Subject: Flue gas fan for our wall boilers

Hello,

We build room-sealed gas boilers for wall mounting. For the next range we need a centrifugal blower that draws the burnt gas from the flue hood and drives it into the flue. We will take 200,000 a year. This is a cheap product, and price will decide between offers.

The fumes reach 160 °C, and the air round the fan reaches 70 °C. In hot fumes we need at least 100 Pa; we trim the flow ourselves with a restrictor. The supply is 230 V, 50 Hz, switched by the boiler, on flat tabs of 6.3 x 0.8 mm with an earth. The fan may draw 35 W. It must start cold at 195 V and bear 253 V continuously.

It has to fit into 215 x 190 x 135 mm, the last measured from the hood, and weigh no more than 1.5 kg. In most boilers the hood's face is level and the fan stands on it. In one range the face is upright and the flue leaves upwards.

The hood is flat, and we will cut its opening to suit your inlet. Looking along the outflow with the hood below, the flue's axis runs 30.5 mm above the hood and 54 mm to the right of the inlet's centre. The flue has a 60 mm socket and needs 15 mm of straight spigot. Two M4 screws hold the fan, on a line through the inlet's centre at 45° to the flue: one 92.5 mm out, to the rear right, the other 75 mm out, to the front left. On the side away from the hood we fit a temperature sensor in a 14 mm hole sloping at 45°, and a pressure probe over two holes of 4 and 4.5 mm, 8.5 mm apart.

Neither mains hum nor shake from the wheel should be felt in the boiler's case. The wheel must still turn freely after a knock in transport, and a fitter must be able to reach it for cleaning with hand tools.

Regards,
Boiler development

**Design reasoning**

**Thin gas, a slow motor and a small box**

Fumes at 160 °C weigh about 1.29 × 273/433 = 0.81 kg/m³, so hot running decides the pressure. Cold starting at 195 V decides the starting torque, and 253 V in air of 70 °C decides the winding's heat. The level shaft and the knock decide the suspension.

A two-pole motor on 50 Hz stays below 3,000 rpm. I plan for 2,450 rpm. A wheel of 111 mm over the blades then has a tip speed of 14.2 m/s, and ρu² is 0.81 × 14.2² = 163 Pa. The brief asks for 0.6 of that, which a forward-curved wheel in a scroll should give. A backward-curved wheel gives nearer 0.45. It would need about 130 mm, and its scroll would use up the 190 mm of room.

**The wheel and its scroll**

Thirty blades of 0.5 mm galvanised sheet stand between a back plate and an inlet ring, both 0.6 mm thick and 114 mm across. Tabs folded over the discs hold them. At 3,000 rpm a blade of 2.3 g pulls with 0.0023 × 0.05 × 314² = 11 N, or about 3 MPa in its four tabs.

At the joint, the space outside the discs grows from 5.4 mm just past the tongue to 25 mm before the outlet. Above and below the wheel 2.9 mm stays free.

**A shaded-pole motor, because 35 W allows it**

The wheel should take about 0.018 N m, which is 4.6 W at 2,450 rpm. An electronic motor would draw far less, but puts a circuit board in hot air above a hot casing. A capacitor motor adds a second winding and a capacitor that ages in the heat. A shaded-pole motor wastes most of its input, yet has one coil, starts by itself and always turns the same way.

The coil has 2,000 turns. Less the drop in its 64 ohm, it sees about 211 V, so the peak flux is 211/(4.44 × 50 × 2,000) = 0.48 mWb. A stack 20 mm high with a 15 mm core carries that at 1.6 T, and the 13.5 mm arms at about 1.8 T. The sheets are coated M400-50A, 0.5 mm thick.

The rotor's cage is cast in A380, which conducts a quarter as well as copper, so its 18 bars are 6.5 mm deep. The bobbin is glass-filled PPS. A cut-out in series with the winding opens at 170 °C if the rotor is held.

**Keeping the fumes' heat out of the bearings**

The 6 mm shaft is stainless steel. Sleeve bearings would be cheaper, but their oil would not last next to a shaft that hangs in the fumes. I use two shielded 626 ball bearings with high-temperature grease. A bladed wheel between casing and motor sheds heat from the shaft.

From 20 to 100 °C, an aluminium seat of 19 mm opens by 19 × 80 × 0.00001 = 0.015 mm more than the steel bearing, enough to lose a light press fit. Sprung tolerance rings therefore hold both bearings. A spring of 2.9 N/mm, compressed by 5 mm, preloads them with about 15 N.

**Holding a 0.3 mm air gap without shims**

The lower bearing sits in a cast carrier, the upper one in a cast bridge. Each enters the stator with two hollow pilots, which are cut in one setting with the bearing's seat. The right pilots stand in a round hole and the left ones in a slot 0.4 mm longer than it is wide, so scatter in their distance can't jam them. Screws pass through the pilots and clamp the stack.

**Hanging the motor to keep its hum out of the boiler**

Bolted to the casing, the motor would pass its 100 Hz hum straight into the boiler. Instead, motor and wheel, about 0.9 kg, float on three silicone tubes of 15 mm outside and 12 mm inside. Each column is 13.5 mm high, with a stiffness of about 1.15 MPa × 64 mm²/13.5 mm = 5.4 N/mm. On the tubes alone, the motor bounces at √(16,000/0.9)/2π = 21 Hz; the soft pips under the screws' heads and the buffer described next raise this to perhaps 30 Hz.

Such tubes are soft sideways, at an estimated 1 to 2 N/mm each. With the shaft level, 9 N would push the motor 1.5 to 3 mm aside, and the mounts have only 1.25 mm round their sleeves. A silicone buffer between carrier and casing takes this weight.

In a knock, skirts on the carrier meet the casing after 2 mm, before the wheel has used its 2.9 mm.

**A casing that opens at the spigot's axis**

Both shells are die-cast A380 with 2 mm walls. The joint lies in the plane of the spigot's axis, so the spigot needs no slide in the die. A one-piece spigot would avoid the seams but need a core. A stepped lip locates the shells and runs on inside the spigot's wall to 2 mm from its mouth. Three spring rings squeeze split bosses together, and one screw holds the ear near the tongue. Screws at all four places would add three screws and their cored holes.

The lower shell has the 78 mm inlet and the feet. The upper one has the mounts' posts, the buffer's bracket, the sensor's port and the probe's pad. A ledge, a side tab and a lug on the outlet complete the castings.

**Making 200,000 a year**

- Shells, carrier and bridge are die cast: even walls, ribs and draft. Only bearing seats, pilots and the faces round them, threads and the sensor's port are machined.
- Laminations come from progressive dies; those of the stator and the coil's core lock together. Bore, pilot hole and slot are punched in one stroke.
- Wheel parts, tabs and cooling wheel are stamped. The hub and the cooling wheel's bush are cold formed.
- The bobbin is injection moulded round its tabs; mounts and buffer are compression moulded.
- The shaft is ground from bar and the spacer turned. Springs are coiled; the copper rings that shade the poles are bent and fused.
- Bearings, tolerance rings, sleeves, screws, nuts, balance clips, cut-out, wire and tape are bought.

**Order of assembly**

1. Stack the stator and fit its copper rings. Wind the coil, drive in its core and press the core between the arms.
2. Cast the cage through the rotor's stack and press in the shaft.
3. Fit bearings, mounts and buffer. Add spacer, rotor, stator, spring, bridge and earth tab; tighten the through screws. Press on the cooling wheel with the shaft backed from above.
4. Screw the motor to the upper shell.
5. Balance the wheel with clips, slide it up to the shaft's shoulder and lock its set screw with a straight key through the outlet. Run the motor and balance the wheel again from its open inlet, with the lighter clips.
6. Close the casing, spring on the rings and drive the screw.

**Check against the brief**

- 100 Pa in hot fumes: to be tested; I estimate about 130 Pa.
- 35 W: to be tested; the estimate is 28 to 31 W before stray losses.
- Start at 195 V: to be tested. The estimated torque dips to about 0.016 N m near 1,100 rpm, where the wheel needs about 0.006 in cold air.
- 253 V in 70 °C air: to be tested; the winding should reach about 157 °C, against the cut-out's 170 °C and its class of 180 °C. Its hottest spot must be worked out.
- Fumes of 160 °C: to be tested; the grease is for 200 °C, but how hot bearings and silicone get isn't worked out.
- Room: met, 193 x 172 x 122 mm of 215 x 190 x 135.
- Mass: met, 1.3 kg of 1.5.
- Flue, screws, sensor, probe and tabs: met; the spigot is 60 mm with 20 mm clear (15 needed), its axis 30.5 mm up and 54 mm to the right; feet at 92.5 and 75 mm, port 14 mm at 45°, probe holes 4 and 4.5 mm, 8.5 mm apart, tabs 6.3 x 0.8 mm.
- Both positions: met on a level hood, with the skirts 2 mm clear; to be tested on an upright one, because the buffer bears on the bracket with a shoulder only 0.75 mm wide, which must be widened if it creeps.
- Hum: to be tested; even 30 Hz lies well below 100 Hz, but the rocking reaches 57 Hz, where 1/((100/57)² − 1) = 0.48 of the hum gets through.
- Shake from the wheel: missed as isolation. The motor's rocking speeds, an estimated 2,200 to 3,400 rpm, include the running speed, so the mounts' stiffness or spacing must change. Until then only balancing limits the force. G6.3 alone would leave about 1 N at the casing by estimate, so each wheel is balanced again on its own motor, to 2.5/6.3 = 0.4 of the unbalance that G6.3 allows. For a wheel of 152 g at 257 rad/s that is 152 × 2.5/257 = 1.5 g mm, or 0.74 in each of two planes. A clip of 0.12 g at 45 mm shifts 5.4 g mm, which is too coarse; the second balancing uses clips of 0.03 g, which shift 1.35 and can come within half of that. About 0.4 N is left by estimate; measure it on the first samples. Whether the boiler's case still lets it be felt must be checked there.
- Knock: to be tested.
- Cleaning: met. With the flue, leads, sensor and probe off, three rings and one screw free the upper shell with motor and wheel.
- Price: not costed; parts and tools must be quoted at 200,000 a year.

Three more points stay open. At the worst sum of tolerances the air gap narrows to about 0.2 mm and the bearings can lie further out of line than they bear, so the final test must find such motors until the tolerances of pilots and stack are tightened. The spigot's wall is split into two laps of 0.95 mm along its seams, which must be shown to seal in the flue's socket. The shaft's 10 mm hole has no seal, so a little gas can pass into the boiler's closed case; the boiler's maker must say how much is allowed, or the hole needs a seal.

design.py (build123d, millimetres) builds the pieces and their assembly, and ends with product, the parts list, where each made piece names the folder of its shop programs. Its other words: bodies: what moves as one, the first standing still; joins: how the copies of a body hold; joints: a tree, each at 0 in the pose drawn; cables: drawn only; order: each copy with the way it comes from, and how far; show: about six seconds of the product at work; stands: false if it is held, hung or bolted down; mounted: what a wall, door or bench holds; part_of: the larger machine; in_place: wound, tied or threaded where it sits; yearly: how many are made in a year; spec: the ratings, loads, sizes and flows of such a product; tolerances: datums, sizes and fits that matter, by piece. Part 1 of 2:

FILE: design.py
"""Flue gas fan of a wall boiler: die-cast scroll, cage impeller, shaded-pole motor on silicone mounts."""
from functools import cache
from math import acos, asin, cos, degrees, pi, radians, sin, sqrt, tan

from build123d import *


# Casing. Each shell is drawn with its joint face on z = 0.
JOINT_Z, HALF, CORNER, DRAFT = 30.5, 30, 8, 1.5
WALL = 2
SIDE_Y = -84  # the straight side of the scroll
SPIRAL = 3.25  # the scroll is three quarter arcs, centred on a square of this half side
TONGUE_R, TONGUE_ARC, TONGUE_BLEND = 120, 33, 5
OUTLET_D = 60  # spigot for a 60/100 coaxial flue
SQUARE_X, ROUND_X, SPIGOT_X, MOUTH_X, SWELL = 30, 77, 88, 114, 0.5
BAND, BAND_END = 1.5, 92.5
LIP_T, LIP_H, LIP_PLAY = 1.2, 2, 0.2
LAP_T, LAP_H, LAP_PLAY, LAP_END = 0.95, 1.5, 0.1, 112  # the lip runs on inside the spigot's wall
SHAFT_HOLE, INLET_D, BELL_H = 10, 78, 9
BOSS_D, BOSS_X, BOSS_ANGLE, BOSS_COLLAR, BOSS_END, BOSS_BEAD = 11.5, 63, 238, 1.6, 6.4, 0.2
REAR_BOSS_ANGLE = 105
RING_WIRE, RING_PITCH, RING_TURNS = 1.2, 1.22, 2.1
RING_GRIP = 0.5  # a free ring is so much smaller than its boss, and is drawn so
GATE_W = 26  # flat on the band where the metal enters
FACET_ANGLE, FACET_R, FACET_W, FACET_H = 231, 83, 22, 20
EAR_AT, EAR_R, EAR_H = (72.5, -14), 5, 4
EAR_BOSS_H, EAR_PILOT = 11, (3.2, 2.8)  # cored for an ST3.5 screw: at the mouth, at the far end
FEET = ((225, 92.5, 83), (45, 75, 70))  # angle, radius of the hole, radius of the root
FOOT_W, FOOT_T, FOOT_HOLE = 13, 4.5, 4.5
FACE_Y = SIDE_Y - BAND - 0.2
LEDGE_X, LEDGE_W, LEDGE = 17, 27, ((FACE_Y, 0), (FACE_Y - 0.4, 23), (FACE_Y - 6.5, 29.5))
TAB_X, TAB_PAD_W, TAB_OFFSET, TAB_ROOT_W, SIDE_TAB = 84.5, 16, 2, 14, ((FACE_Y, 0), (FACE_Y - 0.3, 17), (FACE_Y - 10.5, 23.5))
TAB_ROOT_T = 4.5
LUG_X, LUG_H = 88, 19
GABLE_AT, GABLE_H, GABLE_W, PORT_D, PORT_DOWN = (33.5, -60.5), 19, 25, 14, 11.5
PAD_H, PAD_W = 1, 11.5
PAD_HOLES = (((-23.5, -65.5), 4), ((-15.5, -68.5), 4.5))
PAD_DIMPLES = (((-31, -60), 4), ((-23, -59.5), 7))
BRACKET_X, BRACKET_W, BRACKET_T, BRACKET_H = -60, 29, 2.5, 34.5

# Suspension
MOUNT_R, MOUNT_ANGLES = 53, (-90, 30, 150)
SEAT_D, SEAT_H, MOUNT_D, MOUNT_HEAD, MOUNT_HEAD_H = 17, 1.5, 15, 16.5, 2.2
POST_D, POST_DRAFT, SLEEVE_D, SLEEVE_BORE, SLEEVE_L = 8, 0.25, 6, 4.3, 8
MOUNT_BORE, NECK_BORE, MOUNT_FOOT = 12, 8.5, 1  # air round post and sleeve; only its foot is centred
MOUNT_NECK = 11  # smaller than the screw's head, which keeps the carrier captive
PIP_D, PIP_H, HEAD_GAP = 1.5, 1.2, 0.8  # the screw's head bears on three soft pips
MOUNT_SAG = 0.7  # a free mount is so much longer than it sits under the motor, and is drawn so
BUFFER_Y, BUFFER_Z, BUFFER_D, BUFFER_COLLAR, BUFFER_NECK = 2, 85.5, 14.5, 16.5, 13
PEG_D, PEG_L, PEG_DRAFT, PEG_GRIP = 6, 7, 0.2, 0.3
M4, M4_PITCH, M4_CORE, M4_CLEAR = 4, 0.7, 3.3, 4.5
MOUNT_SCREW_L, TAP_DEPTH, DRILL_DEPTH = 16, 9.5, 11.5

# Carrier, drawn with the top of its web on z = 0
CARRIER_Z, WEB, RIM_H, RIM_W, RIM_DRAFT = 77.5, 2, 2, 1.5, 2
FRAME_R, WINDOW_R, WINDOW_Y, SPOKE_W, REAR_Y, HUB_R = 46, 35.5, 6, 10, 17.5, 17.5
EYE_R, EYE_INNER_R, EYE_LAND, SKIRT_H, SKIRT_ANGLES = 11.5, 9.3, 13.5, 13, (8, -85, -95)
EJECTORS, EJECTOR_MARKS, RIM_STEP = ((0, -40), (42, 15), (-42, 15)), ((0, -21), (-40, -7.5), (40, -7.5)), 0.6
LUG_FACE, LUG_T, LUG_R = -46, 3.5, 7
CUP_D = 24.5
GATE_FLAT = 0.2  # taken off the rear left eye, where the metal enters
HEAD_SEAT, RIB_Y, RIB_W, RIB_H = 2, 10, 2.5, 3
STUD_CORE = (4.4, 4.8)  # cored for a through screw: under its head, at the pilot's tip

# Motor
SHEET, SHEETS = 0.5, 40
STATOR_Z, STATOR_W, STATOR_FRONT, STATOR_BACK, STATOR_CHAMFERS = 85.5, 60, -17.5, 44.5, (7.5, 4.5)
ARM_X, YOKE_Y = 16.5, 17.5
CORE_Y, CORE_W, KEY_R, KEY_DEPTH = 37, 15, 8, 2.5
KEY_PRESS = 0.03  # at each end of the core
ROTOR_D, END_RING_H = 30, 2.5
AIR_GAP = 0.3
BARS, END_RING_BORE, LOWER_RING_H = 18, 11, 4
TOOTH_W, BAR_HEAD_R, BAR_ROOT_R = 1.5, 12.9, 8.5  # pear-shaped bars between parallel teeth: where their round ends are centred
SKEW = 360 / BARS  # from one end of the stack to the other
STUD_X, STUD_L, STATOR_HOLE = 24, 35, 4.2
PILOT_HOLE, PILOT_D, PILOT_H = 6.5, 6.46, 2  # hollow pilots round the screws centre both bearings on the stator's bore
PILOT_SLOT = 0.4  # the left hole is so much longer than wide, and takes up the scatter of the pilots' distance
SPARE_HOLES = (((-23, 37), STATOR_HOLE), ((23, 37), STATOR_HOLE), ((24.5, 12), 3))
STATOR_LOCKS = ((-23.5, -10.5, -45), (23.5, -10.5, 45), (-23.5, 30, 90), (23.5, 30, 90))
CORE_LOCKS = ((-8, 0, 0), (8, 0, 0))
LOCK_L, LOCK_W, LOCK_H = 5.5, 1.3, 0.3
LOCK_GRIP = 0.02  # a lock's peg is so much wider than its pit
THICK_RING = (2.5, (-8.5, -17), (-14, -10.2))  # wire, outer leg, inner leg
THIN_RING = (2, (-17.5, -17), (-16.2, -5.3))
RING_ANGLES = (0, 184)  # the rear pair stands clear of the arm, which carries the whole flux
BEAD_AT, BEAD_R, BEAD_H, RING_SINK = (-13.8, -14), 4.2, 2, 0.2
SHAFT_D, SHAFT_Z, SHAFT_L = 6, 40, 81  # its lower end
JOURNAL, KNURL_D = 5.99, 6.09  # g6 all along, so both bearings slide on; a straight knurl raises it past the rotor's widest punched hole
HUB_BORE, END_D = 5, 4.98  # the impeller's seat ends at a shoulder; zinc in the bore takes up half of the play
FLAT_L, FLAT_X = 5, 2  # the flat ends short of the tip, so a slack set screw can't drop the impeller
BEARING_D, BEARING_W, LOWER_BEARING_Z, UPPER_BEARING_Z = 19, 6, 74.5, 112.5  # 626-2Z
BEARING_SEAT, LINER_GRIP = 20.4, 0.02  # for a 19 x 6 tolerance ring, whose waves keep their grip as the hot aluminium grows
SPRING_WIRE, SPRING_D, SPRING_FREE = 0.8, 8.6, 12
SPACER_D, SPACER_BORE = 9, 6.2
BRIDGE_L, BRIDGE_W, BRIDGE_H, ARCH_X, ARCH_H, NUT_SEAT = 57, 11, 14.8, 18.3, 5.3, 2.8
FLANGE_T, FLANGE_Y, FLANGE_H = 1.5, (-17, 19.5), 42
TUBE_T, TUBE_PLAY, STACK_PLAY = 1.25, 0.3, 0.8  # a stack is built to its height within half a sheet
CRUSH_Z, CRUSH_L, CRUSH_GRIP = 11.5 * SHEET, 22, 0.09  # ribs in the bore grip the core's punched width
LEAD_SLOT = 1  # takes the winding's inner end past the layers
BLOCK_X, BLOCK_Y, BLOCK_H = 21.5, (7.8, 22), 28
TAB_W, TAB_T, TAB_DETENT, TAB_BEVEL, TAB_LEAD = 6.3, 0.8, 1.7, 10, 1  # 6.3 x 0.8 tabs, DIN 46244
COIL_TAB_X, TAB_OUT, TAB_PITCH, TAB_NOTCH, EARTH_L = 18.5, 12, 17, 1.5, 16
TAB_IN, TAB_KEY = 10, 2.5  # the tabs' roots are moulded in, keyed through a hole
COIL_W, COIL_H, COIL_R, TAPE_T = 31, 37, 11, 0.3
CUTOUT_L, CUTOUT_T, CUTOUT_W = 15, 3, 6.5

# Impeller
WHEEL_D, RING_BORE, PLATE_Z, PLATE_T, DISH_D, DISH_H = 114, 85, 54.5, 0.6, 36, 2
BLADES, BLADE_T, BLADE_H, BLADE_ROOT, BLADE_LEAN = 30, 0.5, 41.5, 43.5, -25
BLADE_FLAT, BLADE_BEND, BLADE_TURN, BLADE_LIP = 5.5, 4, 75, 2.5
TENON_AT, TENON_W, TENON_FOLD, TENON_LEAD, SLOT_PLAY = 2.7, 2, 1.8, 0.4, 0.12  # one on the flat and one on the lip, at each end
BLADE_PHASE, WHEEL_TURN = -5, -32  # a straight key reaches the set screw through the outlet and between two blades
CLIP_L, CLIP_W, CLIP_T, CLIP_GRIP, CLIPS = 4.5, 5, 0.3, 0.04, ((7, 15), (19, -15))  # blade and height, as the balancing finds them
TRIM_W, TRIMS = 1.25, ((3, 15), (24, -15))  # narrower and so lighter clips, for the second balancing on the motor
HUB_D, HUB_H, SET_SCREW_Z, SPIGOT_AF, STAKE_D, STAKE_H = 15, 12, -8, 9, 11.5, 0.6
SPIGOT_PLAY = 0.2  # until staking swells the hexagon

# Cooling wheel
COOLER_Z, COOLER_T, COOLER_TURN = 65.3, 1.2, 4
VANES, VANE_OFFSET, VANE_FROM, VANE_TO, VANE_H, VANE_BEND, VANE_TIP = 6, 14, 11, 39, 5.2, 1, 3.5
ARM_ROOT_W, BUSH_D, BUSH_H, BUSH_RELIEF = 15, 13, 4, 6.2
BUSH_NECK, BUSH_BORE, BUSH_LEAD = 8.5, 5.97, 0.3  # only the neck grips, 0.01 tighter for its zinc; it is pressed up to the lower bearing's inner ring

BASE = (Align.CENTER, Align.CENTER, Align.MIN)
HANG = (Align.CENTER, Align.CENTER, Align.MAX)
RIGHTWARD = (Align.MIN, Align.CENTER)


def polar(r, angle):
    return r * cos(radians(angle)), r * sin(radians(angle))


STACK = SHEET * SHEETS
STATOR_TOP, STATOR_MID = STATOR_Z + STACK, STATOR_Z + STACK / 2
OUTLET_Y, SCROLL_R = SIDE_Y + OUTLET_D / 2, -SIDE_Y - SPIRAL
MOUNTS = [polar(MOUNT_R, angle) for angle in MOUNT_ANGLES]
STUDS = [(-STUD_X, 0), (STUD_X, 0)]
SEAT_Z, POST_TOP = JOINT_Z + HALF + SEAT_H, CARRIER_Z + MOUNT_HEAD_H + HEAD_GAP - SLEEVE_L
LOWER_SEAT, UPPER_SEAT = LOWER_BEARING_Z - CARRIER_Z, UPPER_BEARING_Z + BEARING_W - STATOR_TOP
SPACER_H = STATOR_Z - LOWER_BEARING_Z - BEARING_W
TUBE = (CORE_W + TUBE_PLAY + 2 * TUBE_T, STACK + STACK_PLAY + 2 * TUBE_T)
WINDING_L = 2 * (ARM_X - 0.1 - FLANGE_T)
SLOT_X = (WINDING_L + LEAD_SLOT) / 2 - 0.1
HUB_Z = PLATE_Z - DISH_H
FLAT_Z, END_L = HUB_Z + SET_SCREW_Z - SHAFT_Z, HUB_Z + PLATE_T + STAKE_H - SHAFT_Z
NECK_H = LOWER_BEARING_Z - COOLER_Z - COOLER_T - BUSH_H
ARCS = [((SCROLL_R - 5 * SPIRAL - TONGUE_R, SPIRAL), TONGUE_R, -TONGUE_ARC, TONGUE_ARC),  # centre, radius, start, size
        ((-SPIRAL, SPIRAL), SCROLL_R - 4 * SPIRAL, 0, 90),
        ((-SPIRAL, -SPIRAL), SCROLL_R - 2 * SPIRAL, 90, 90),
        ((SPIRAL, -SPIRAL), SCROLL_R, 180, 90)]
BOSSES = [Plane((BOSS_X, SIDE_Y), (1, 0, 0), (0, -1, 0)).location] + [
    Plane(Vector(centre) + Vector(polar(r, angle)), polar(1, angle + 90), polar(1, angle)).location
    for angle, (centre, r, _, _) in ((BOSS_ANGLE, ARCS[3]), (REAR_BOSS_ANGLE, ARCS[2]))]
PORT = Pos(*GABLE_AT, HALF + GABLE_H) * Rot(0, 45, 0) * Pos(PORT_DOWN, 0, 0)
TAB_PLACES = [Plane((COIL_TAB_X - TAB_T / 2, BLOCK_Y[1], side * TAB_PITCH / 2), (0, 1, 0), (1, 0, 0)).location for side in (-1, 1)]
BLADE_PLACES = [Rot(0, 0, BLADE_PHASE + 360 * k / BLADES) * Pos(BLADE_ROOT, 0) * Rot(0, 0, BLADE_LEAN) for k in range(BLADES)]
TENONS = [Pos(TENON_AT, 0), Pos(BLADE_FLAT, BLADE_BEND + BLADE_T) * Rot(0, 0, BLADE_TURN) * Pos(BLADE_LIP - TENON_W / 2, -BLADE_BEND - BLADE_T)]


def turned(*profile):
    """A solid of revolution about z, from (radius, z) points."""
    with BuildPart() as body:
        with BuildSketch(Plane.XZ):
            Polygon(*profile, align=None)
        revolve(axis=Axis.Z)
    return body.part


def sleeve(outside, bore, height):
    return turned((bore / 2, 0), (outside / 2, 0), (outside / 2, height), (bore / 2, height))


def drilled(d, depth):
    return turned((0, 1), (d / 2, 1), (d / 2, -depth), (0, -depth - 0.3 * d))


def flared(width, height, draft):
    """A trapezium that stands on y = 0 and widens by draft degrees a side."""
    top = width / 2 + height * tan(radians(draft))
    return Polygon((-width / 2, 0), (width / 2, 0), (top, height), (-top, height), align=None)


def edges_within(builder, at, reach, low, high):
    """The edges that lie wholly within reach (x, y) of a place, between two heights."""
    return builder.edges().filter_by(lambda edge: all(
        abs(v.X - at[0]) < reach[0] and abs(v.Y - at[1]) < reach[1] and low < v.Z < high for v in (edge @ 0, edge @ 0.5, edge @ 1)))


def pillar(long, wide, corner, height, draft):
    with BuildPart() as body:
        with BuildSketch():
            Rectangle(long, wide)
        extrude(amount=height, taper=draft)
        fillet(body.edges().filter_by_position(Axis.Z, 1, height - 1), corner)
    return body.part


def drafted(plan, height, angle):
    """A plan raised from z = 0, or hung from it, with all its walls leaning by angle."""
    return [solid.draft(solid.faces().filter_by(lambda face: abs(face.normal_at().Z) < 0.5), Plane.XY, angle)
            for solid in extrude(plan, height, mode=Mode.PRIVATE).solids()]


# ---- Casing ----

def joint_plan(inset, end):
    """The outline of scroll and duct at the joint, up to x = end."""
    with BuildSketch() as plan:
        with BuildLine():
            arcs = [CenterArc(centre, r - inset, start, size) for centre, r, start, size in ARCS]
            Line(arcs[-1] @ 1, arcs[0] @ 0)
        make_face()
        with Locations((SPIRAL, OUTLET_Y)):
            Rectangle(end - SPIRAL, OUTLET_D - 2 * inset, align=RIGHTWARD)
    return plan.sketch


def lap_plan(play=0):
    """The two lips on the inside of the spigot's wall."""
    with BuildSketch() as plan:
        with Locations(((SPIGOT_X + LAP_END) / 2 - 1, OUTLET_Y)):
            Rectangle(LAP_END - SPIGOT_X + 2 + 4 * play, OUTLET_D - 2 * (WALL - LAP_T - play))
            Rectangle(MOUTH_X, OUTLET_D - 2 * (WALL + 2 * play), mode=Mode.SUBTRACT)
    return plan.sketch


def scroll_section(r, inset):
    high = HALF - inset
    with BuildSketch() as section:
        Polygon((0, 0), (r - inset, 0), (r - inset - high * tan(radians(DRAFT)), high), (0, high), align=None)
        fillet(section.vertices().group_by(Axis.Y)[-1].sort_by(Axis.X)[-1], CORNER - inset)
    return section.sketch


def duct(inset):
    """Half of the outlet: its outer side goes from square to round, then comes the spigot."""
    r, corner, lean = OUTLET_D / 2 - inset, CORNER - inset, radians(DRAFT)
    with BuildPart() as body:
        with BuildSketch(Plane((SQUARE_X, OUTLET_Y), (0, 1, 0), (1, 0, 0))):
            with BuildLine():
                CenterArc((0, 0), r, 0, 90)
                edge = CenterArc((corner / cos(lean) + (r - corner) * tan(lean) - r, r - corner), corner, 90, 90 - DRAFT)
                Line((0, r), edge @ 0)
                Polyline(edge @ 1, (-r, 0), (r, 0))
            make_face()
        with BuildSketch(Plane((ROUND_X, OUTLET_Y), (0, 1, 0), (1, 0, 0))):
            with BuildLine():
                for start, size in ((0, 90), (90, 4), (94, 80), (174, 6)):
                    CenterArc((0, 0), r + SWELL, start, size)
                Line((-r - SWELL, 0), (r + SWELL, 0))
            make_face()
        loft(ruled=True)
        with BuildSketch(), Locations((0, OUTLET_Y)):
            Polygon((ROUND_X, 0), (MOUTH_X + 1, 0), (MOUTH_X + 1, r), (SPIGOT_X, r), (ROUND_X, r + SWELL), align=None)
        revolve(axis=Axis((0, OUTLET_Y, 0), (1, 0, 0)), revolution_arc=180)
        split(bisect_by=Plane((MOUTH_X, 0), z_dir=polar(1, 180)).rotated((0, -0.7, 0)))  # draft on the mouth
    return body.part


def gable(inset):
    """The roof-shaped boss that carries the sloping port, which the boiler's sensor closes."""
    low, high = HALF - 6, HALF + GABLE_H - inset * sqrt(2)
    with BuildPart() as boss:
        with BuildSketch(Plane.XY.offset(low)), Locations(GABLE_AT):
            Rectangle(4 * GABLE_H, GABLE_W - 2 * inset)
        extrude(amount=high, taper=6)
        with BuildSketch(Plane.XZ), Locations((GABLE_AT[0], 0)):
            Polygon((low - high, low), (high - low, low), (0, high), align=None)
        extrude(amount=-SIDE_Y, mode=Mode.INTERSECT)
        fillet(boss.edges().filter_by(lambda e: e.center().Z > low + 1), 3 - inset)
    return boss.part


def volute(inset, with_gable=False):
    """Half of the casing as a solid: its outside, or the room inside a wall of inset."""
    with BuildPart() as body:
        for centre, r, start, size in ARCS:
            revolve(Plane(centre, polar(1, start), polar(1, start - 90)) * scroll_section(r, inset), Axis((*centre, 0), (0, 0, 1)), size)
        extrude(Plane((SPIRAL, -SPIRAL), (0, -1, 0), (-1, 0, 0)) * scroll_section(SCROLL_R, inset), SPIRAL - SQUARE_X)
        if with_gable:
            add(gable(inset))
        add(duct(inset))
        if with_gable and not inset:
            crease = body.edges().filter_by(GeomType.BSPLINE).filter_by_position(Axis.X, 50, 65).filter_by_position(Axis.Y, -47, -20)
            fillet(crease.filter_by_position(Axis.Z, 1, HALF), TONGUE_BLEND)
            fillet(edges_within(body, GABLE_AT, (GABLE_H + 5, GABLE_W / 2 + 1), HALF - 5, HALF + 1), 2)
    return body.part


def side_lug(profile, root, draft, tip=0):
    """A lug on the -y side of a shell: a (y, z) profile whose width narrows away from the joint."""
    with BuildPart() as lug:
        with BuildSketch(Plane.YZ):
            Polygon(*profile, align=None)
        extrude(amount=root, both=True)
        with BuildSketch(Plane.XZ):
            flared(root, HALF + 5, -draft)
        extrude(amount=120, mode=Mode.INTERSECT)
        if tip:
            fillet(lug.faces().sort_by(Axis.Y)[0].edges().sort_by(SortBy.LENGTH)[:2], tip)
    return lug.part


def ledge():
    """The upturned hook on the straight side of the scroll."""
    (y, z), back = LEDGE[-1], FACE_Y + 9
    with BuildPart() as hook:
        add(side_lug([(back, 0), *LEDGE, (y + 0.2, z + 4), (FACE_Y + 0.5, HALF - 2), (back, HALF - 2)], LEDGE_W, 5, 3))
        fillet(hook.faces().filter_by(lambda face: face.normal_at().Z > 0.5).edges().filter_by_position(Axis.Y, y, back - 1), 1.3)
    return hook.part


def boss_slots():
    """Slots in the ends of the split bosses."""
    return [place * Pos(0, 0, BOSS_END) * Box(8.5, 1.6, 4, mode=Mode.PRIVATE) for place in BOSSES]


def joint_fittings(band_h):
    """What both shells carry at the joint: the band, three half bosses and the screw's ear."""
    r = BOSS_D / 2
    with BuildPart() as rim:
        extrude(joint_plan(-BAND, BAND_END), band_h, taper=DRAFT)
        extrude(rim.faces().sort_by(Axis.Z)[-1], 2.5, taper=45)
        with BuildSketch(), Locations((SPIRAL - SCROLL_R - BAND - 0.1, -SPIRAL)):
            Rectangle(2 * BAND, GATE_W, align=RIGHTWARD)
        extrude(amount=band_h, taper=DRAFT)
        with Locations(BOSSES):
            add(turned((0, -1), (r + 1, -1), (r + 1, BOSS_COLLAR - 0.2), (r, BOSS_COLLAR), (r, BOSS_END - 1),
                       (r + BOSS_BEAD, BOSS_END - 0.75), (r - 0.2, BOSS_END - 0.15), (0, BOSS_END)))
        add(boss_slots(), mode=Mode.SUBTRACT)
        with BuildSketch(), Locations(EAR_AT):
            Circle(EAR_R)
            Polygon((EAR_R, 0), (0, EAR_R), (-12, EAR_R), (-12, -11), (EAR_R, -11), align=None)
        extrude(amount=EAR_H, taper=DRAFT)
        split(bisect_by=Plane.XY)
    return rim.part

@cache
def motor_shell_casting():
    with BuildPart() as shell:
        add(volute(0, True))
        add(joint_fittings(3.5))
        with Locations((LEDGE_X, 0)):
            add(ledge())
        with BuildSketch(), Locations(Rot(0, 0, FACET_ANGLE)), Locations((FACET_R, 0)):
            Rectangle(5, FACET_W, align=(Align.MAX, Align.CENTER))
        extrude(amount=FACET_H, taper=DRAFT)
        # lug on the outlet, with its rib and gusset
        for x, long, wide in ((LUG_X, 4.5, 9), (LUG_X + 2, 5, 3.8)):
            with Locations((x, OUTLET_Y, HALF - 1.5)):
                add(pillar(long, wide, 1, LUG_H + 1.5, 2))
        for z, long, wide in ((HALF - 1, 9.5, 3.2), (HALF + LUG_H, 4.5, 2)):
            with BuildSketch(Plane.XY.offset(z)), Locations((LUG_X - long / 2, OUTLET_Y)):
                Rectangle(long, wide)
        loft()
        fillet(edges_within(shell, (LUG_X, OUTLET_Y), (10, 5), HALF - 1, HALF + 1), 1)
        fillet(edges_within(shell, (LUG_X, OUTLET_Y), (10, 5), HALF + LUG_H - 1, HALF + LUG_H + 1), 0.7)
        # pad for the boiler's pressure probe, which closes its two holes
        with BuildSketch(Plane.XY.offset(HALF - 1)):
            for (a, _), (b, _) in (PAD_HOLES, PAD_DIMPLES):
                SlotCenterPoint((Vector(a) + Vector(b)) / 2, b, PAD_W)
        extrude(amount=PAD_H + 1, taper=15)
        fillet(edges_within(shell, PAD_DIMPLES[1][0], (20, 20), HALF + 0.5, HALF + PAD_H + 0.5), 0.6)
        # seats and posts of the mounts
        with BuildPart(mode=Mode.PRIVATE) as post:
            with BuildSketch(Plane.XZ) as section:
                r, foot, top = SEAT_D / 2, SEAT_H + MOUNT_FOOT, POST_TOP - JOINT_Z - HALF
                Polygon((0, -1), (r + 2, -1), (r + 2, 0), (r + 0.3, 0), (r, SEAT_H), (MOUNT_BORE / 2, SEAT_H), (MOUNT_BORE / 2 - 0.1, foot),
                        (POST_D / 2 + POST_DRAFT, foot), (POST_D / 2, top), (0, top), align=None)
                fillet(section.vertices().group_by(Axis.Y)[1].sort_by(Axis.X)[0], 1.2)
            revolve(axis=Axis.Z)
            with Locations((0, 0, top)):
                Cone(1.2, 1.55, 8, align=HANG, mode=Mode.SUBTRACT)
        with Locations([(*at, HALF) for at in MOUNTS]):
            add(post.part)
        # bracket with the buffer's cradle
        with BuildSketch(Plane.XY.offset(HALF - 1)), Locations((BRACKET_X, BUFFER_Y)):
            Rectangle(BRACKET_T + 1, BRACKET_W - 4)
        extrude(amount=BRACKET_H + 1, taper=1.1)
        with Locations((BRACKET_X, BUFFER_Y, HALF - 1)), GridLocations(0, BRACKET_W - 4, 1, 2):
            add(pillar(5.5, 5.5, 1.7, BRACKET_H + 1, 1.1))
        fillet(edges_within(shell, (BRACKET_X, BUFFER_Y), (4, BRACKET_W / 2 + 2), HALF - 1, HALF + 1), 1.5)
        with BuildSketch(Plane.YZ.offset(BRACKET_X)), Locations((BUFFER_Y, BUFFER_Z - JOINT_Z)):
            Circle(BUFFER_NECK / 2)
            flared(BUFFER_NECK, BUFFER_NECK, 3)
        extrude(amount=4, both=True, mode=Mode.SUBTRACT)
        # room, rebate for the lip, cored holes
        add(volute(WALL, True), mode=Mode.SUBTRACT)
        extrude(joint_plan(-LIP_PLAY, SPIGOT_X + LIP_PLAY), LIP_H + LIP_PLAY, mode=Mode.SUBTRACT)
        extrude(lap_plan(LAP_PLAY), LAP_H + LIP_PLAY, mode=Mode.SUBTRACT)
        for at, d in (((0, 0), SHAFT_HOLE), *PAD_HOLES):
            with Locations((*at, HALF + PAD_H)):
                Hole(d / 2, 2 * WALL)
        for at, d in PAD_DIMPLES:
            with Locations((*at, HALF + PAD_H)):
                Cone(d / 2 - 1, d / 2, 0.5, align=HANG, mode=Mode.SUBTRACT)
        with Locations(EAR_AT):
            Cone(1.9, 2.15, EAR_H, align=BASE, mode=Mode.SUBTRACT)
    return shell.part


def make_motor_shell():
    with BuildPart() as shell:
        add(motor_shell_casting())
        with Locations(PORT):
            Hole(PORT_D / 2, 1.5 * WALL)
        with Locations([(*at, POST_TOP - JOINT_Z) for at in MOUNTS]):
            Hole(M4 / 2, TAP_DEPTH)
            add(drilled(M4_CORE, DRILL_DEPTH), mode=Mode.SUBTRACT)
    return shell.part


def foot_face(root):
    return (-root, 0), (-root - 0.5, JOINT_Z - FOOT_T)


def make_inlet_shell():
    r, bell_top, floor = INLET_D / 2, JOINT_Z - BELL_H, HALF - WALL
    with BuildPart() as shell:
        add(volute(0))
        add(joint_fittings(1.5))
        (y0, z0), (y1, z1), back = *SIDE_TAB[1:], FACE_Y + 9
        with Locations((TAB_X, 0)):
            add(side_lug([(back, 0), *SIDE_TAB[:2], (y0 + 0.2, z0 + 2), (back, z0 + 2)], TAB_PAD_W, 3))
        with Locations((TAB_X + TAB_OFFSET, 0)):
            add(side_lug([(y0, z0), (y1, z1), (y1 + 0.2, z1 + 2.2), (y0, z0 + TAB_ROOT_T), (back + 4, z0 + TAB_ROOT_T), (back + 4, z0)], TAB_ROOT_W, 8, 1))
        for angle, hole, root in FEET:
            with Locations(Rot(0, 0, angle + 90)):
                add(side_lug([(8 - root, 0), *foot_face(root), (8 - root, JOINT_Z - FOOT_T)], FOOT_W + 2, 2))
            with BuildSketch(Plane.XY.offset(JOINT_Z - FOOT_T)), Locations(Rot(0, 0, angle)), Locations((hole, 0)):
                Circle(FOOT_W / 2)
                Rectangle(hole - root + 12, FOOT_W, align=(Align.MAX, Align.CENTER))
            extrude(amount=FOOT_T, taper=3)
            with Locations((*polar(hole, angle), JOINT_Z)):
                Cone(FOOT_HOLE / 2, FOOT_HOLE / 2 + 0.35, FOOT_T, align=HANG, mode=Mode.SUBTRACT)
        with Locations(EAR_AT):
            Cone(EAR_R - 1, EAR_R - 1.3, EAR_BOSS_H, align=BASE)
            mouth, end = (d / 2 for d in EAR_PILOT)
            add(turned((0, 0), (mouth + 0.4, 0), (mouth, 0.5), (end, EAR_BOSS_H), (0, EAR_BOSS_H)), mode=Mode.SUBTRACT)
        add(volute(WALL), mode=Mode.SUBTRACT)
        # lip that locates the motor shell
        with BuildSketch():
            add(joint_plan(0, SPIGOT_X))
            add(joint_plan(LIP_T, MOUTH_X), mode=Mode.SUBTRACT)
        extrude(amount=-LIP_H)
        extrude(lap_plan(), -LAP_H)
        # inlet bell, with a raised seat for the flue hood
        with Locations((0, 0, JOINT_Z)):
            Hole(r + 6, 2 * WALL)
        with BuildSketch(Plane.XZ):
            with BuildLine():
                FilletPolyline((r + 8, JOINT_Z), (r + 0.5, JOINT_Z), (r, bell_top), radius=4)
                FilletPolyline((r + 8, floor), (r + WALL + 0.4, floor), (r + WALL - 0.3, bell_top), radius=2)
                Line((r, bell_top), (r + WALL - 0.3, bell_top))
                Line((r + 8, JOINT_Z), (r + 8, floor))
            make_face()
        revolve(axis=Axis.Z)
    return mirror(shell.part, Plane.XY)


def make_spring_ring():
    with BuildPart() as ring:
        with BuildLine():
            coil = Helix(RING_PITCH, RING_TURNS * RING_PITCH, (BOSS_D - RING_GRIP + RING_WIRE) / 2)
        with BuildSketch(coil ^ 0):
            Circle(RING_WIRE / 2)
        sweep(is_frenet=True)
    return ring.part


# ---- Motor frame ----

def carrier_plans():
    """The carrier's outline and its two windows."""
    eye = Vector(MOUNTS[1])
    flank = degrees(asin((FRAME_R - EYE_R) / MOUNT_R)) + MOUNT_ANGLES[1] - 90
    with BuildSketch() as outline:
        with BuildLine():
            arc = CenterArc((0, 0), FRAME_R, -90, 90 + flank)
            Polyline(arc @ 1, eye + Vector(polar(EYE_R, flank)), eye, (eye.X - EYE_R / 2, REAR_Y), (0, REAR_Y), arc @ 0)
        make_face()
        mirror(about=Plane.YZ)
        with Locations(MOUNTS):
            Circle(EYE_R)
        fillet(outline.vertices().filter_by(lambda v: abs(v.X) > 1 and (v.Y < -WINDOW_R or abs(v.Y - REAR_Y) < 0.01)), 8)
        with Locations(MOUNTS[2]), Locations((-EYE_R, 0)):
            Rectangle(2 * GATE_FLAT, EYE_R, mode=Mode.SUBTRACT)
    with BuildSketch() as windows:
        with BuildLine():
            arc = CenterArc((0, 0), WINDOW_R, -90, 90 + flank)
            side = IntersectingLine(arc @ 1, arc % 1, Edge.make_line((0, WINDOW_Y), (FRAME_R, WINDOW_Y)))
            Polyline(side @ 1, (0, WINDOW_Y), arc @ 0)
        make_face()
        Rectangle(SPOKE_W, 2 * FRAME_R, mode=Mode.SUBTRACT)
        fillet([windows.vertices().sort_by(Axis.Y)[0], windows.vertices().sort_by(Axis.X)[-1]], 4)
        mirror(about=Plane.YZ)
    return outline.sketch, windows.sketch


def bearing_room(stock, mouth, hole):
    """A bearing's seat, with its shoulder on z = 0, a lead-in and a relief for the inner ring; as cast it has stock and draft."""
    r = BEARING_SEAT / 2
    return turned((0, -4), (hole / 2, -4), (hole / 2, -1), (7, -1), (7.5, stock), (r - 2 * stock, stock),
                  (r - stock, mouth - 0.6 - 2 * stock), (r + 0.3, mouth), (0, mouth))


def pilot(stock):
    """Stands on a foot and enters the stator; it is cut in one setting with the bearing's seat."""
    r = PILOT_D / 2
    return turned((0, 0), (r + 1.5 * stock, 0), (r + stock, PILOT_H - 0.4 - stock), (r - 0.4, PILOT_H), (0, PILOT_H))


def make_carrier(stock=0):
    outline, windows = carrier_plans()
    top, lug, r = STATOR_Z - CARRIER_Z, BUFFER_Z - CARRIER_Z, CUP_D / 2
    with BuildPart() as carrier:
        add(drafted(outline - windows, -WEB, -DRAFT))
        # rims round the frame, the windows and the eyes; ejector pads and marks
        with BuildSketch(mode=Mode.PRIVATE) as floor:
            add(offset(outline, -RIM_W, mode=Mode.PRIVATE) - offset(windows, RIM_W, mode=Mode.PRIVATE))
            with Locations(MOUNTS):
                Circle(EYE_LAND, mode=Mode.SUBTRACT)
                Circle(EYE_INNER_R)
            with Locations(EJECTORS):
                Circle(2.5, mode=Mode.SUBTRACT)
            with Locations((LUG_FACE, BUFFER_Y)):
                Rectangle(2 * PEG_L, 1.5 * LUG_R)
        add(drafted(outline - windows - floor.sketch, RIM_H, RIM_DRAFT))
        extrude(Pos(0, 0, RIM_H - RIM_STEP) * offset(windows, RIM_STEP, mode=Mode.PRIVATE), RIM_H, taper=-RIM_DRAFT, mode=Mode.SUBTRACT)
        with Locations(EJECTOR_MARKS):
            Cylinder(2.2, 0.25, align=BASE)
        # ribs under the rear band and the spoke
        with BuildSketch(Plane.XY.offset(-WEB)):
            SlotCenterPoint((0, RIB_Y), (FRAME_R, RIB_Y), RIB_W)
            Rectangle(RIB_W, FRAME_R - 5, align=(Align.CENTER, Align.MAX))
        extrude(amount=-RIB_H, taper=3)
        # skirts that stop the motor on the casing
        for at, angle in zip(MOUNTS, SKIRT_ANGLES):
            with BuildSketch(Plane.XY.offset(-WEB)), Locations(Location(at, angle)):
                Circle(EYE_R - 0.1)
                Circle(EYE_INNER_R - 0.2, mode=Mode.SUBTRACT)
                Polygon((0, 0), (15, -15), (15, 15), align=None, mode=Mode.INTERSECT)
            extrude(amount=-SKIRT_H, taper=DRAFT)
        # hub, bearing cup, guard lip and the stator's pedestals
        with BuildSketch():
            Circle(HUB_R)
            Rectangle(2 * STUD_X, BRIDGE_W)
        extrude(amount=-WEB, taper=DRAFT)
        add(turned((0, LOWER_SEAT - 2.6), (r - 1.5, LOWER_SEAT - 2.6), (r - 0.2, LOWER_SEAT - 1.2), (r, 0), (r - 0.2, LOWER_SEAT + BEARING_W), (0, LOWER_SEAT + BEARING_W)))
        with BuildSketch():
            Circle(HUB_R)
            Circle(HUB_R - 2.2, mode=Mode.SUBTRACT)
            Polygon((0, 0), polar(30, -108), polar(30, -25), align=None, mode=Mode.INTERSECT)
        extrude(amount=top - 0.5, taper=2)
        with BuildSketch(), Locations(STUDS):
            RectangleRounded(10.5, 13, 1)
        extrude(amount=top + stock, taper=2)
        with Locations([(x, y, top) for x, y in STUDS]):
            add(pilot(stock))
        # lug and peg for the buffer
        with BuildPart():
            with BuildSketch(), Locations((LUG_FACE + LUG_T / 2, BUFFER_Y)):
                Rectangle(LUG_T + 0.4, 2 * LUG_R + 0.4)
            extrude(amount=lug + LUG_R, taper=DRAFT)
            with BuildSketch(Plane.YZ.offset(LUG_FACE)), Locations((BUFFER_Y, lug)):
                Circle(LUG_R)
                Rectangle(3 * LUG_R, lug, align=(Align.CENTER, Align.MAX))
            extrude(amount=2 * LUG_T, both=True, mode=Mode.INTERSECT)
        with Locations(Location((LUG_FACE, BUFFER_Y, lug), (0, -90, 0))):
            add(turned((0, -1), (PEG_D / 2, -1), (PEG_D / 2, 0), (PEG_D / 2 - PEG_DRAFT, PEG_L), (0, PEG_L)))
        with Locations(MOUNTS):
            CounterSinkHole(MOUNT_NECK / 2, MOUNT_NECK / 2 + 0.3, counter_sink_angle=60)
        with Locations([(x, y, HEAD_SEAT) for x, y in STUDS]):
            Cone(4, 3.7, HEAD_SEAT + WEB, align=HANG, mode=Mode.SUBTRACT)
            Cone(STUD_CORE[0] / 2, STUD_CORE[1] / 2, top + PILOT_H - HEAD_SEAT, align=BASE, mode=Mode.SUBTRACT)
        with Locations((0, 0, LOWER_SEAT)):
            add(bearing_room(stock, BEARING_W, BUSH_NECK + 1.5), mode=Mode.SUBTRACT)
    return carrier.part


def make_bridge(stock=0):
    end, r = BRIDGE_L / 2, CUP_D / 2
    with BuildPart() as bridge:
        with BuildSketch():
            RectangleRounded(BRIDGE_L, BRIDGE_W, 1)
        extrude(amount=BRIDGE_H, taper=DRAFT)
        with BuildSketch(Plane.XZ):
            Polygon((0, ARCH_H), (ARCH_X - 0.3, ARCH_H), (ARCH_X, 0), (end, 0), (end, 4.8), (STUD_X, 4.8), (r - 2, 12.5), (0, 12.5), align=None)
            mirror(about=Plane.YZ)
        extrude(amount=BRIDGE_W, both=True, mode=Mode.INTERSECT)
        # channels between the ribs, down to the nuts' seats
        with BuildPart(mode=Mode.SUBTRACT):
            with BuildSketch(Plane.XZ):
                Polygon((r - 2, 10), (STUD_X - 4.5, 6.8), (STUD_X - 4.2, NUT_SEAT), (end, NUT_SEAT), (end, BRIDGE_H), (r - 2, BRIDGE_H), align=None)
                mirror(about=Plane.YZ)
            extrude(amount=BRIDGE_W, both=True)
            with BuildSketch(Plane.YZ):
                flared(7.5, BRIDGE_H, DRAFT)
            extrude(amount=end, both=True, mode=Mode.INTERSECT)
        with BuildSketch(Plane.XZ) as cup:
            Polygon((0, ARCH_H), (r, ARCH_H), (r - 0.3, BRIDGE_H), (8.3, BRIDGE_H), (7.2, BRIDGE_H + 1.2), (0, BRIDGE_H + 1.2), align=None)
            fillet(cup.vertices().sort_by(Axis.X)[-2], 1.2)
        revolve(axis=Axis.Z)
        with Locations(Location((0, 0, UPPER_SEAT), (180, 0, 0))):
            add(bearing_room(stock, UPPER_SEAT - ARCH_H, SHAFT_D + 2), mode=Mode.SUBTRACT)
        if stock:
            extrude(bridge.faces().group_by(Axis.Z)[0], stock)
        with Locations([Location(at, (180, 0, 0)) for at in STUDS]):
            add(pilot(stock))
        with Locations(STUDS):
            Hole(M4_CLEAR / 2)
    return bridge.part


# ---- Stator and rotor ----

def ring_legs():
    """Wire, outer leg and inner leg of each of the four shading rings."""
    return [(d, *(Vector(leg).rotate(Axis.Z, angle) for leg in legs)) for angle in RING_ANGLES for d, *legs in (THICK_RING, THIN_RING)]


def stator_plan():
    w, (front, back) = STATOR_W / 2, STATOR_CHAMFERS
    with BuildSketch() as plan:
        Polygon((0, STATOR_FRONT), (w - front, STATOR_FRONT), (w, STATOR_FRONT + front), (w, STATOR_BACK - back), (w - back, STATOR_BACK),
                (ARM_X, STATOR_BACK), (ARM_X, YOKE_Y), (0, YOKE_Y), align=None)
        mirror(about=Plane.YZ)
        fillet(plan.vertices().filter_by(lambda v: abs(v.X) > 1), 0.5)
        with Locations((0, CORE_Y)), GridLocations(2 * (ARM_X + KEY_DEPTH - KEY_R), 0, 2, 1):
            Circle(KEY_R, mode=Mode.SUBTRACT)  # seats of the core
        for d, leg, _ in ring_legs():
            with Locations(leg):
                Circle(d / 2 + 0.05, mode=Mode.SUBTRACT)
        with Locations((-2, STATOR_FRONT - 0.2), (2, YOKE_Y + 0.2)):
            Circle(1, mode=Mode.SUBTRACT)  # notches that part the poles
        with Locations(STUDS[0]):
            SlotCenterToCenter(PILOT_SLOT, PILOT_HOLE, mode=Mode.SUBTRACT)
    return plan.sketch


STATOR_HOLES = [((0, 0), ROTOR_D + 2 * AIR_GAP), (STUDS[1], PILOT_HOLE), *SPARE_HOLES,
                *(((leg.X, leg.Y), d + 0.1) for d, _, leg in ring_legs())]


def lamination(plan, holes=(), locks=()):
    """One sheet of a stack; each lock is sheared along both sides and pressed down, and these sides grip in the sheet below."""
    with BuildPart() as sheet:
        with BuildSketch():
            add(plan)
            for at, d in holes:
                with Locations(at):
                    Circle(d / 2, mode=Mode.SUBTRACT)
        extrude(amount=SHEET)
        for x, y, angle in locks:  # the lowest sheet has pegs too, where a stacking die pierces it
            for z, grip, mode in ((0, LOCK_GRIP, Mode.ADD), (SHEET, 0, Mode.SUBTRACT)):
                with BuildSketch(Plane((x, y, z), polar(1, angle), polar(1, angle + 90))):
                    flared(LOCK_L, LOCK_H, -45)
                extrude(amount=(LOCK_W + grip) / 2, both=True, mode=mode)
    return sheet.part


def core_plan():
    with BuildSketch() as plan:
        SlotOverall(2 * (ARM_X + KEY_DEPTH + KEY_PRESS), 2 * KEY_R)
        Rectangle(STATOR_W, CORE_W, mode=Mode.INTERSECT)
        Rectangle(2 * ARM_X, CORE_W)
    return plan.sketch


def bar_plan(inset=0):
    flank = 180 / BARS
    with BuildSketch() as plan:
        with BuildLine():
            head, root = (CenterArc((r, 0), r * sin(radians(flank)) - TOOTH_W / 2 - inset, start, size)
                          for r, start, size in ((BAR_HEAD_R, -90 - flank, 180 + 2 * flank), (BAR_ROOT_R, 90 + flank, 180 - 2 * flank)))
            Line(head @ 1, root @ 0)
            Line(root @ 1, head @ 0)
        make_face()
    return plan.sketch


def bar_slots():
    with BuildSketch() as slots:
        with PolarLocations(0, BARS):
            add(bar_plan())
    return slots.sketch


def make_stator_lamination():
    return lamination(stator_plan(), STATOR_HOLES, STATOR_LOCKS)


def make_core_lamination():
    return lamination(core_plan(), locks=CORE_LOCKS)


def make_rotor_lamination():
    return lamination(Circle(ROTOR_D / 2) - bar_slots(), [((0, 0), SHAFT_D)])


def skewed_bars():
    """The bars twist with the stack; their sides are smooth where the sheets leave small steps."""
    bar = Solid.extrude_linear_with_rotation(bar_plan(0.05).face(), (0, 0, 0), (0, 0, STACK), SKEW)
    return [Rot(0, 0, 360 * k / BARS) * bar for k in range(BARS)]


def end_rings():
    r, bore = ROTOR_D / 2 - 0.3, END_RING_BORE / 2
    return [place * turned((bore, 0), (r, 0), (r - 0.1, high - 0.8), (r - 0.9, high), (bore + 0.4, high))
            for place, high in ((Pos(0, 0, STACK), END_RING_H), (Rot(180, 0, 0), LOWER_RING_H))]


def make_rotor_cage():
    with BuildPart() as cage:
        add(end_rings())
        add(skewed_bars())
    return cage.part

def hairpin(d, outer, inner, legs=None):
    """A shading ring round its part of the pole: open with legs of that height, or closed over the stack."""
    rise, across = d - RING_SINK, Vector(inner) - Vector(outer)
    top = legs or STACK + rise
    with BuildPart() as ring:
        with BuildLine(Plane(outer, across, across.cross(Vector(0, 0, 1)))) as path:
            FilletPolyline((0, top), (0, -rise), (across.length, -rise), (across.length, top), radius=d, close=not legs)
        with BuildSketch(path.wire() ^ 0):
            Circle(d / 2)
        sweep()
    return ring.part


def make_thin_shading_ring():
    return hairpin(*THIN_RING)


def make_thick_shading_ring():
    with BuildPart() as ring:
        with BuildSketch(Plane.XZ.offset(-BEAD_AT[1])), Locations((BEAD_AT[0], STACK + BEAD_H + 0.4)):
            Ellipse(BEAD_R, BEAD_H)  # the bead in which the ends of both rings are fused
            Rectangle(BEAD_R, 3 * BEAD_H, align=RIGHTWARD, mode=Mode.INTERSECT)
        revolve(axis=Axis((*BEAD_AT, 0), (0, 0, 1)))
        add(make_thin_shading_ring(), mode=Mode.SUBTRACT)
        add(hairpin(*THICK_RING))
    return ring.part


def make_shaft():
    end, r, knurl, low = END_D / 2, JOURNAL / 2, KNURL_D / 2, STATOR_Z - SHAFT_Z
    with BuildPart() as shaft:
        add(turned((0, 0), (end - 0.4, 0), (end, 0.4), (end, END_L), (r, END_L), (r, low), (knurl, low), (knurl, low + STACK),
                   (r, low + STACK), (r, SHAFT_L - 0.4), (r - 0.4, SHAFT_L), (0, SHAFT_L)))
        with Locations((FLAT_X + 1, 0, FLAT_Z)):
            Box(2, SHAFT_D, FLAT_L, mode=Mode.SUBTRACT)
    return shaft.part


def make_spacer():
    return sleeve(SPACER_D, SPACER_BORE, SPACER_H)


def make_preload_spring():
    return sleeve(SPRING_D, SPRING_D - 2 * SPRING_WIRE, UPPER_BEARING_Z - STATOR_TOP)


# ---- Coil ----

def make_bobbin():
    (front, back), face, h = FLANGE_Y, WINDING_L / 2 + FLANGE_T, FLANGE_H / 2
    inner = WINDING_L / 2
    with BuildPart() as bobbin:
        with BuildSketch(Plane.YZ) as flange:
            with Locations((front, 0)):
                Rectangle(back - front, FLANGE_H, align=RIGHTWARD)
            fillet(flange.vertices().group_by(Axis.X)[0], 7)
            fillet(flange.vertices().group_by(Axis.X)[-1], 2.5)
            with Locations((back - 3.8, h - 3.8), (back - 3.8, 3.8 - h)):
                Circle(1.5, mode=Mode.SUBTRACT)
        extrude(amount=face, both=True)
        with BuildSketch(Plane.YZ.offset(inner)), Locations((BLOCK_Y[0], 0)):
            Rectangle(BLOCK_Y[1] - BLOCK_Y[0], BLOCK_H, align=RIGHTWARD)
        extrude(amount=BLOCK_X - inner, taper=2)
        chamfer(bobbin.edges().filter_by(Axis.Y).group_by(Axis.X)[-1], 2)
        # winding space and tube, drafted from the middle
        with BuildSketch():
            flared(WINDING_L, FLANGE_H, 0.6)
            mirror(about=Plane.XZ)
        extrude(amount=FLANGE_H, both=True, mode=Mode.SUBTRACT)
        with BuildSketch(Plane.YZ) as tube:
            with PolarLocations(0, 2, 90):
                flared(TUBE[1], TUBE[0] / 2, -0.6)
            fillet(tube.vertices().filter_by(lambda v: abs(v.X) > 1), 1.2)
        extrude(amount=inner + 0.5, both=True)
        # bore for the core, with grooves that pass its locks, and four crush ribs with a ramp at each end
        for wide, high in ((CORE_W, STACK), (LOCK_W, STACK + 2 * LOCK_H)):
            for x, draft in ((-ARM_X, 0.4), (0, 0), (ARM_X, 0.4)):
                with BuildSketch(Plane.YZ.offset(x)):
                    Rectangle(wide + TUBE_PLAY + draft, high + STACK_PLAY + draft)
            loft(ruled=True, mode=Mode.SUBTRACT)
        rib = turned((0, -inner), (0.1, -inner), (0.6, -CRUSH_L / 2), (0.6, CRUSH_L / 2), (0.1, inner), (0, inner))
        with Locations(Plane.YZ), GridLocations(CORE_W - CRUSH_GRIP + 2 * 0.6, 2 * CRUSH_Z, 2, 2):
            add(rib)
        with BuildSketch(Plane.XZ.offset(-BLOCK_Y[1])), Locations((inner, -TAB_PITCH / 2)):
            Rectangle(2 * LEAD_SLOT + 0.4, LEAD_SLOT + 0.4)
        extrude(amount=BLOCK_Y[1] - TUBE[0] / 2, taper=0.8, mode=Mode.SUBTRACT)
        # pocket between the tabs, and the room of their roots
        with BuildSketch(Plane.XZ.offset(-BLOCK_Y[1])), Locations((COIL_TAB_X, 0)):
            Rectangle(2.6, 7)
        extrude(amount=BLOCK_Y[1] - BLOCK_Y[0] - 2, taper=1, mode=Mode.SUBTRACT)
        with Locations(TAB_PLACES):
            add(make_coil_tab(), mode=Mode.SUBTRACT)
    return bobbin.part


def make_winding():
    with BuildPart() as winding:
        with BuildSketch(Plane.YZ):
            RectangleRounded(COIL_W, COIL_H, COIL_R)  # the turns as one block
            RectangleRounded(*TUBE, 1.2, mode=Mode.SUBTRACT)
        extrude(amount=WINDING_L / 2, both=True)
    return winding.part


def make_thermal_cutout():
    with BuildPart() as cutout:
        with BuildSketch(Plane.YZ):
            RectangleRounded(CUTOUT_T, CUTOUT_W, 1, align=RIGHTWARD)
        extrude(amount=CUTOUT_L / 2, both=True)
    return cutout.part


def make_tape():
    """Round the winding, and over the cut-out on its back."""
    y, z = COIL_W / 2 - COIL_R, COIL_H / 2 - COIL_R
    corner = Vector(COIL_W / 2 + CUTOUT_T - 1, CUTOUT_W / 2 - 1)
    reach = corner - Vector(y, z)
    slope = degrees(acos((COIL_R - 1) / reach.length) + asin(reach.Y / reach.length))
    with BuildPart() as tape:
        with BuildSketch(Plane.YZ):
            for over, mode in ((TAPE_T, Mode.ADD), (0, Mode.SUBTRACT)):
                with BuildLine():
                    arcs = [CenterArc(corner, 1 + over, 0, slope), CenterArc((y, z), COIL_R + over, slope, 90 - slope), CenterArc((-y, z), COIL_R + over, 90, 90)]
                    Line(((arcs[0] @ 0).X, 0), arcs[0] @ 0)
                    Line(arcs[0] @ 1, arcs[1] @ 0)
                    Line(arcs[1] @ 1, arcs[2] @ 0)
                    Line(arcs[2] @ 1, ((arcs[2] @ 1).X, 0))
                    mirror(about=Plane.XZ)
                make_face(mode=mode)
        extrude(amount=WINDING_L / 2, both=True)
    return tape.part


def flat_tab(start, end, hole_x, hole_d, eye=0):
    with BuildPart() as tab:
        with BuildSketch() as plan:
            with Locations((start, 0)):
                Rectangle(end - start, TAB_W, align=RIGHTWARD)
            chamfer(plan.vertices().group_by(Axis.X)[-1], 0.9)
            if eye:
                Circle(eye / 2)
            else:  # notches in which the wire is wrapped before it is soldered
                with Locations((TAB_NOTCH, 0)), GridLocations(0, TAB_W, 1, 2):
                    Circle(0.6, mode=Mode.SUBTRACT)
            with Locations((hole_x, 0)):
                Circle(hole_d / 2, mode=Mode.SUBTRACT)
            with Locations((end - 4.2, 0)):
                Circle(TAB_DETENT / 2, mode=Mode.SUBTRACT)
        extrude(amount=TAB_T)
        with BuildSketch(Plane.XZ):  # lead-in on both faces
            drop = TAB_LEAD * tan(radians(TAB_BEVEL))
            Polygon((end - TAB_LEAD, 0), (end, 0), (end, drop), align=None)
            Polygon((end - TAB_LEAD, TAB_T), (end, TAB_T - drop), (end, TAB_T), align=None)
        extrude(amount=TAB_W, both=True, mode=Mode.SUBTRACT)
    return tab.part


def make_coil_tab():
    return flat_tab(-TAB_IN, TAB_OUT, -0.6 * TAB_IN, TAB_KEY)


def make_earth_tab():
    return flat_tab(0, EARTH_L, 0, STATOR_HOLE, eye=7.4)


# ---- Impeller and cooling wheel ----

def bent_section(thickness, radius, angle, lip):
    """A bend and its lip: the sheet runs along +x with its underside on y = 0, and turns up at x = 0."""
    with BuildSketch() as section:
        with BuildLine():
            arcs = [CenterArc((0, radius + thickness), r, -90, angle) for r in (radius, radius + thickness)]
            tips = [arc @ 1 + Vector(polar(lip, angle)) for arc in arcs]
            Polyline(arcs[0] @ 1, *tips, arcs[1] @ 1)
            Line(arcs[0] @ 0, arcs[1] @ 0)
        make_face()
    return section.sketch


def tenon_plan(length):
    """A tenon with a tapered tip, standing on y = 0."""
    with BuildSketch() as plan:
        Rectangle(TENON_W, length, align=(Align.CENTER, Align.MIN))
        chamfer(plan.vertices().group_by(Axis.Y)[-1], TENON_LEAD)
    return plan.sketch


def make_blade(folded=True):
    through = BLADE_H / 2 + PLATE_T
    with BuildPart() as tenon:
        if folded:
            Box(TENON_W, BLADE_T, through, align=(Align.CENTER, Align.MIN, Align.MIN))
            extrude(Plane.XY.offset(through) * tenon_plan(TENON_FOLD), BLADE_T)
        else:
            extrude(Plane.XZ * tenon_plan(through + TENON_FOLD), -BLADE_T)
        mirror(about=Plane.XY)
    with BuildPart() as blade:
        with BuildSketch():
            Rectangle(BLADE_FLAT, BLADE_T, align=(Align.MIN, Align.MIN))
            with Locations((BLADE_FLAT, 0)):
                add(bent_section(BLADE_T, BLADE_BEND, BLADE_TURN, BLADE_LIP))
        extrude(amount=BLADE_H / 2, both=True)
        with Locations(TENONS):
            add(tenon.part)
    return blade.part


def blade_slots():
    with BuildSketch() as slots:
        with Locations(BLADE_PLACES), Locations(TENONS), Locations((0, BLADE_T / 2)):
            Rectangle(TENON_W + SLOT_PLAY, BLADE_T + SLOT_PLAY)
    return slots.sketch


def spigot_plan(play=0):
    with BuildSketch() as plan:
        RegularPolygon((SPIGOT_AF - play) / 2, 6, major_radius=False)
    return plan.sketch


def make_back_plate():
    underside = [(0, -DISH_H), (DISH_D / 2, -DISH_H), (DISH_D / 2 + DISH_H, 0), (WHEEL_D / 2, 0)]
    with BuildPart() as plate:
        add(turned(*underside, *[(r, z + PLATE_T) for r, z in reversed(underside)]))
        extrude(blade_slots() + spigot_plan(), DISH_H + 1, both=True, mode=Mode.SUBTRACT)
    return plate.part


def make_inlet_ring():
    with BuildPart() as ring:
        add(sleeve(WHEEL_D, RING_BORE, PLATE_T))
        extrude(blade_slots(), PLATE_T, mode=Mode.SUBTRACT)
    return ring.part


def staked_hub(d, height, bore, sheet, staked):
    """A hub below z = 0 whose hexagon goes through a sheet and is spread over it."""
    with BuildPart() as hub:
        Cylinder(d / 2, height, align=HANG)
        chamfer(hub.edges().sort_by(Axis.Z)[0], 0.4)
        if staked:
            extrude(spigot_plan(), sheet)
            with Locations((0, 0, sheet)):
                Cylinder(STAKE_D / 2, STAKE_H, align=BASE)
        else:
            core, blank = pi * bore ** 2 / 4, spigot_plan(SPIGOT_PLAY)
            metal = sheet * (spigot_plan().area - core) + STAKE_H * (pi * STAKE_D ** 2 / 4 - core)
            extrude(blank, metal / (blank.area - core))
        Hole(bore / 2)
    return hub.part


def make_impeller_hub(staked=True):
    with BuildPart() as hub:
        add(staked_hub(HUB_D, HUB_H, HUB_BORE, PLATE_T, staked))
        with Locations(Plane.YZ), Locations((0, SET_SCREW_Z)):
            Cylinder(M4 / 2, HUB_D, align=BASE, mode=Mode.SUBTRACT)
    return hub.part


def make_wheel_bush(staked=True):
    r, neck, tip = BUSH_BORE / 2, BUSH_NECK / 2, -BUSH_H - NECK_H
    with BuildPart() as bush:
        add(staked_hub(BUSH_D, BUSH_H, BUSH_RELIEF, COOLER_T, staked))
        add(turned((r, -BUSH_H), (r, tip + 2 * BUSH_LEAD), (r + BUSH_LEAD, tip), (neck, tip), (neck, -BUSH_H)))
    return bush.part


def cooling_wheel_plan():
    edge = VANE_OFFSET - VANE_BEND - COOLER_T
    with BuildSketch() as plan:
        with PolarLocations(0, VANES):
            Polygon((0, 0), (VANE_FROM, edge - ARM_ROOT_W), (VANE_TO, edge - VANE_TIP), (VANE_TO, edge), (0, edge), align=None)
        add(spigot_plan(), mode=Mode.SUBTRACT)
    return plan.sketch
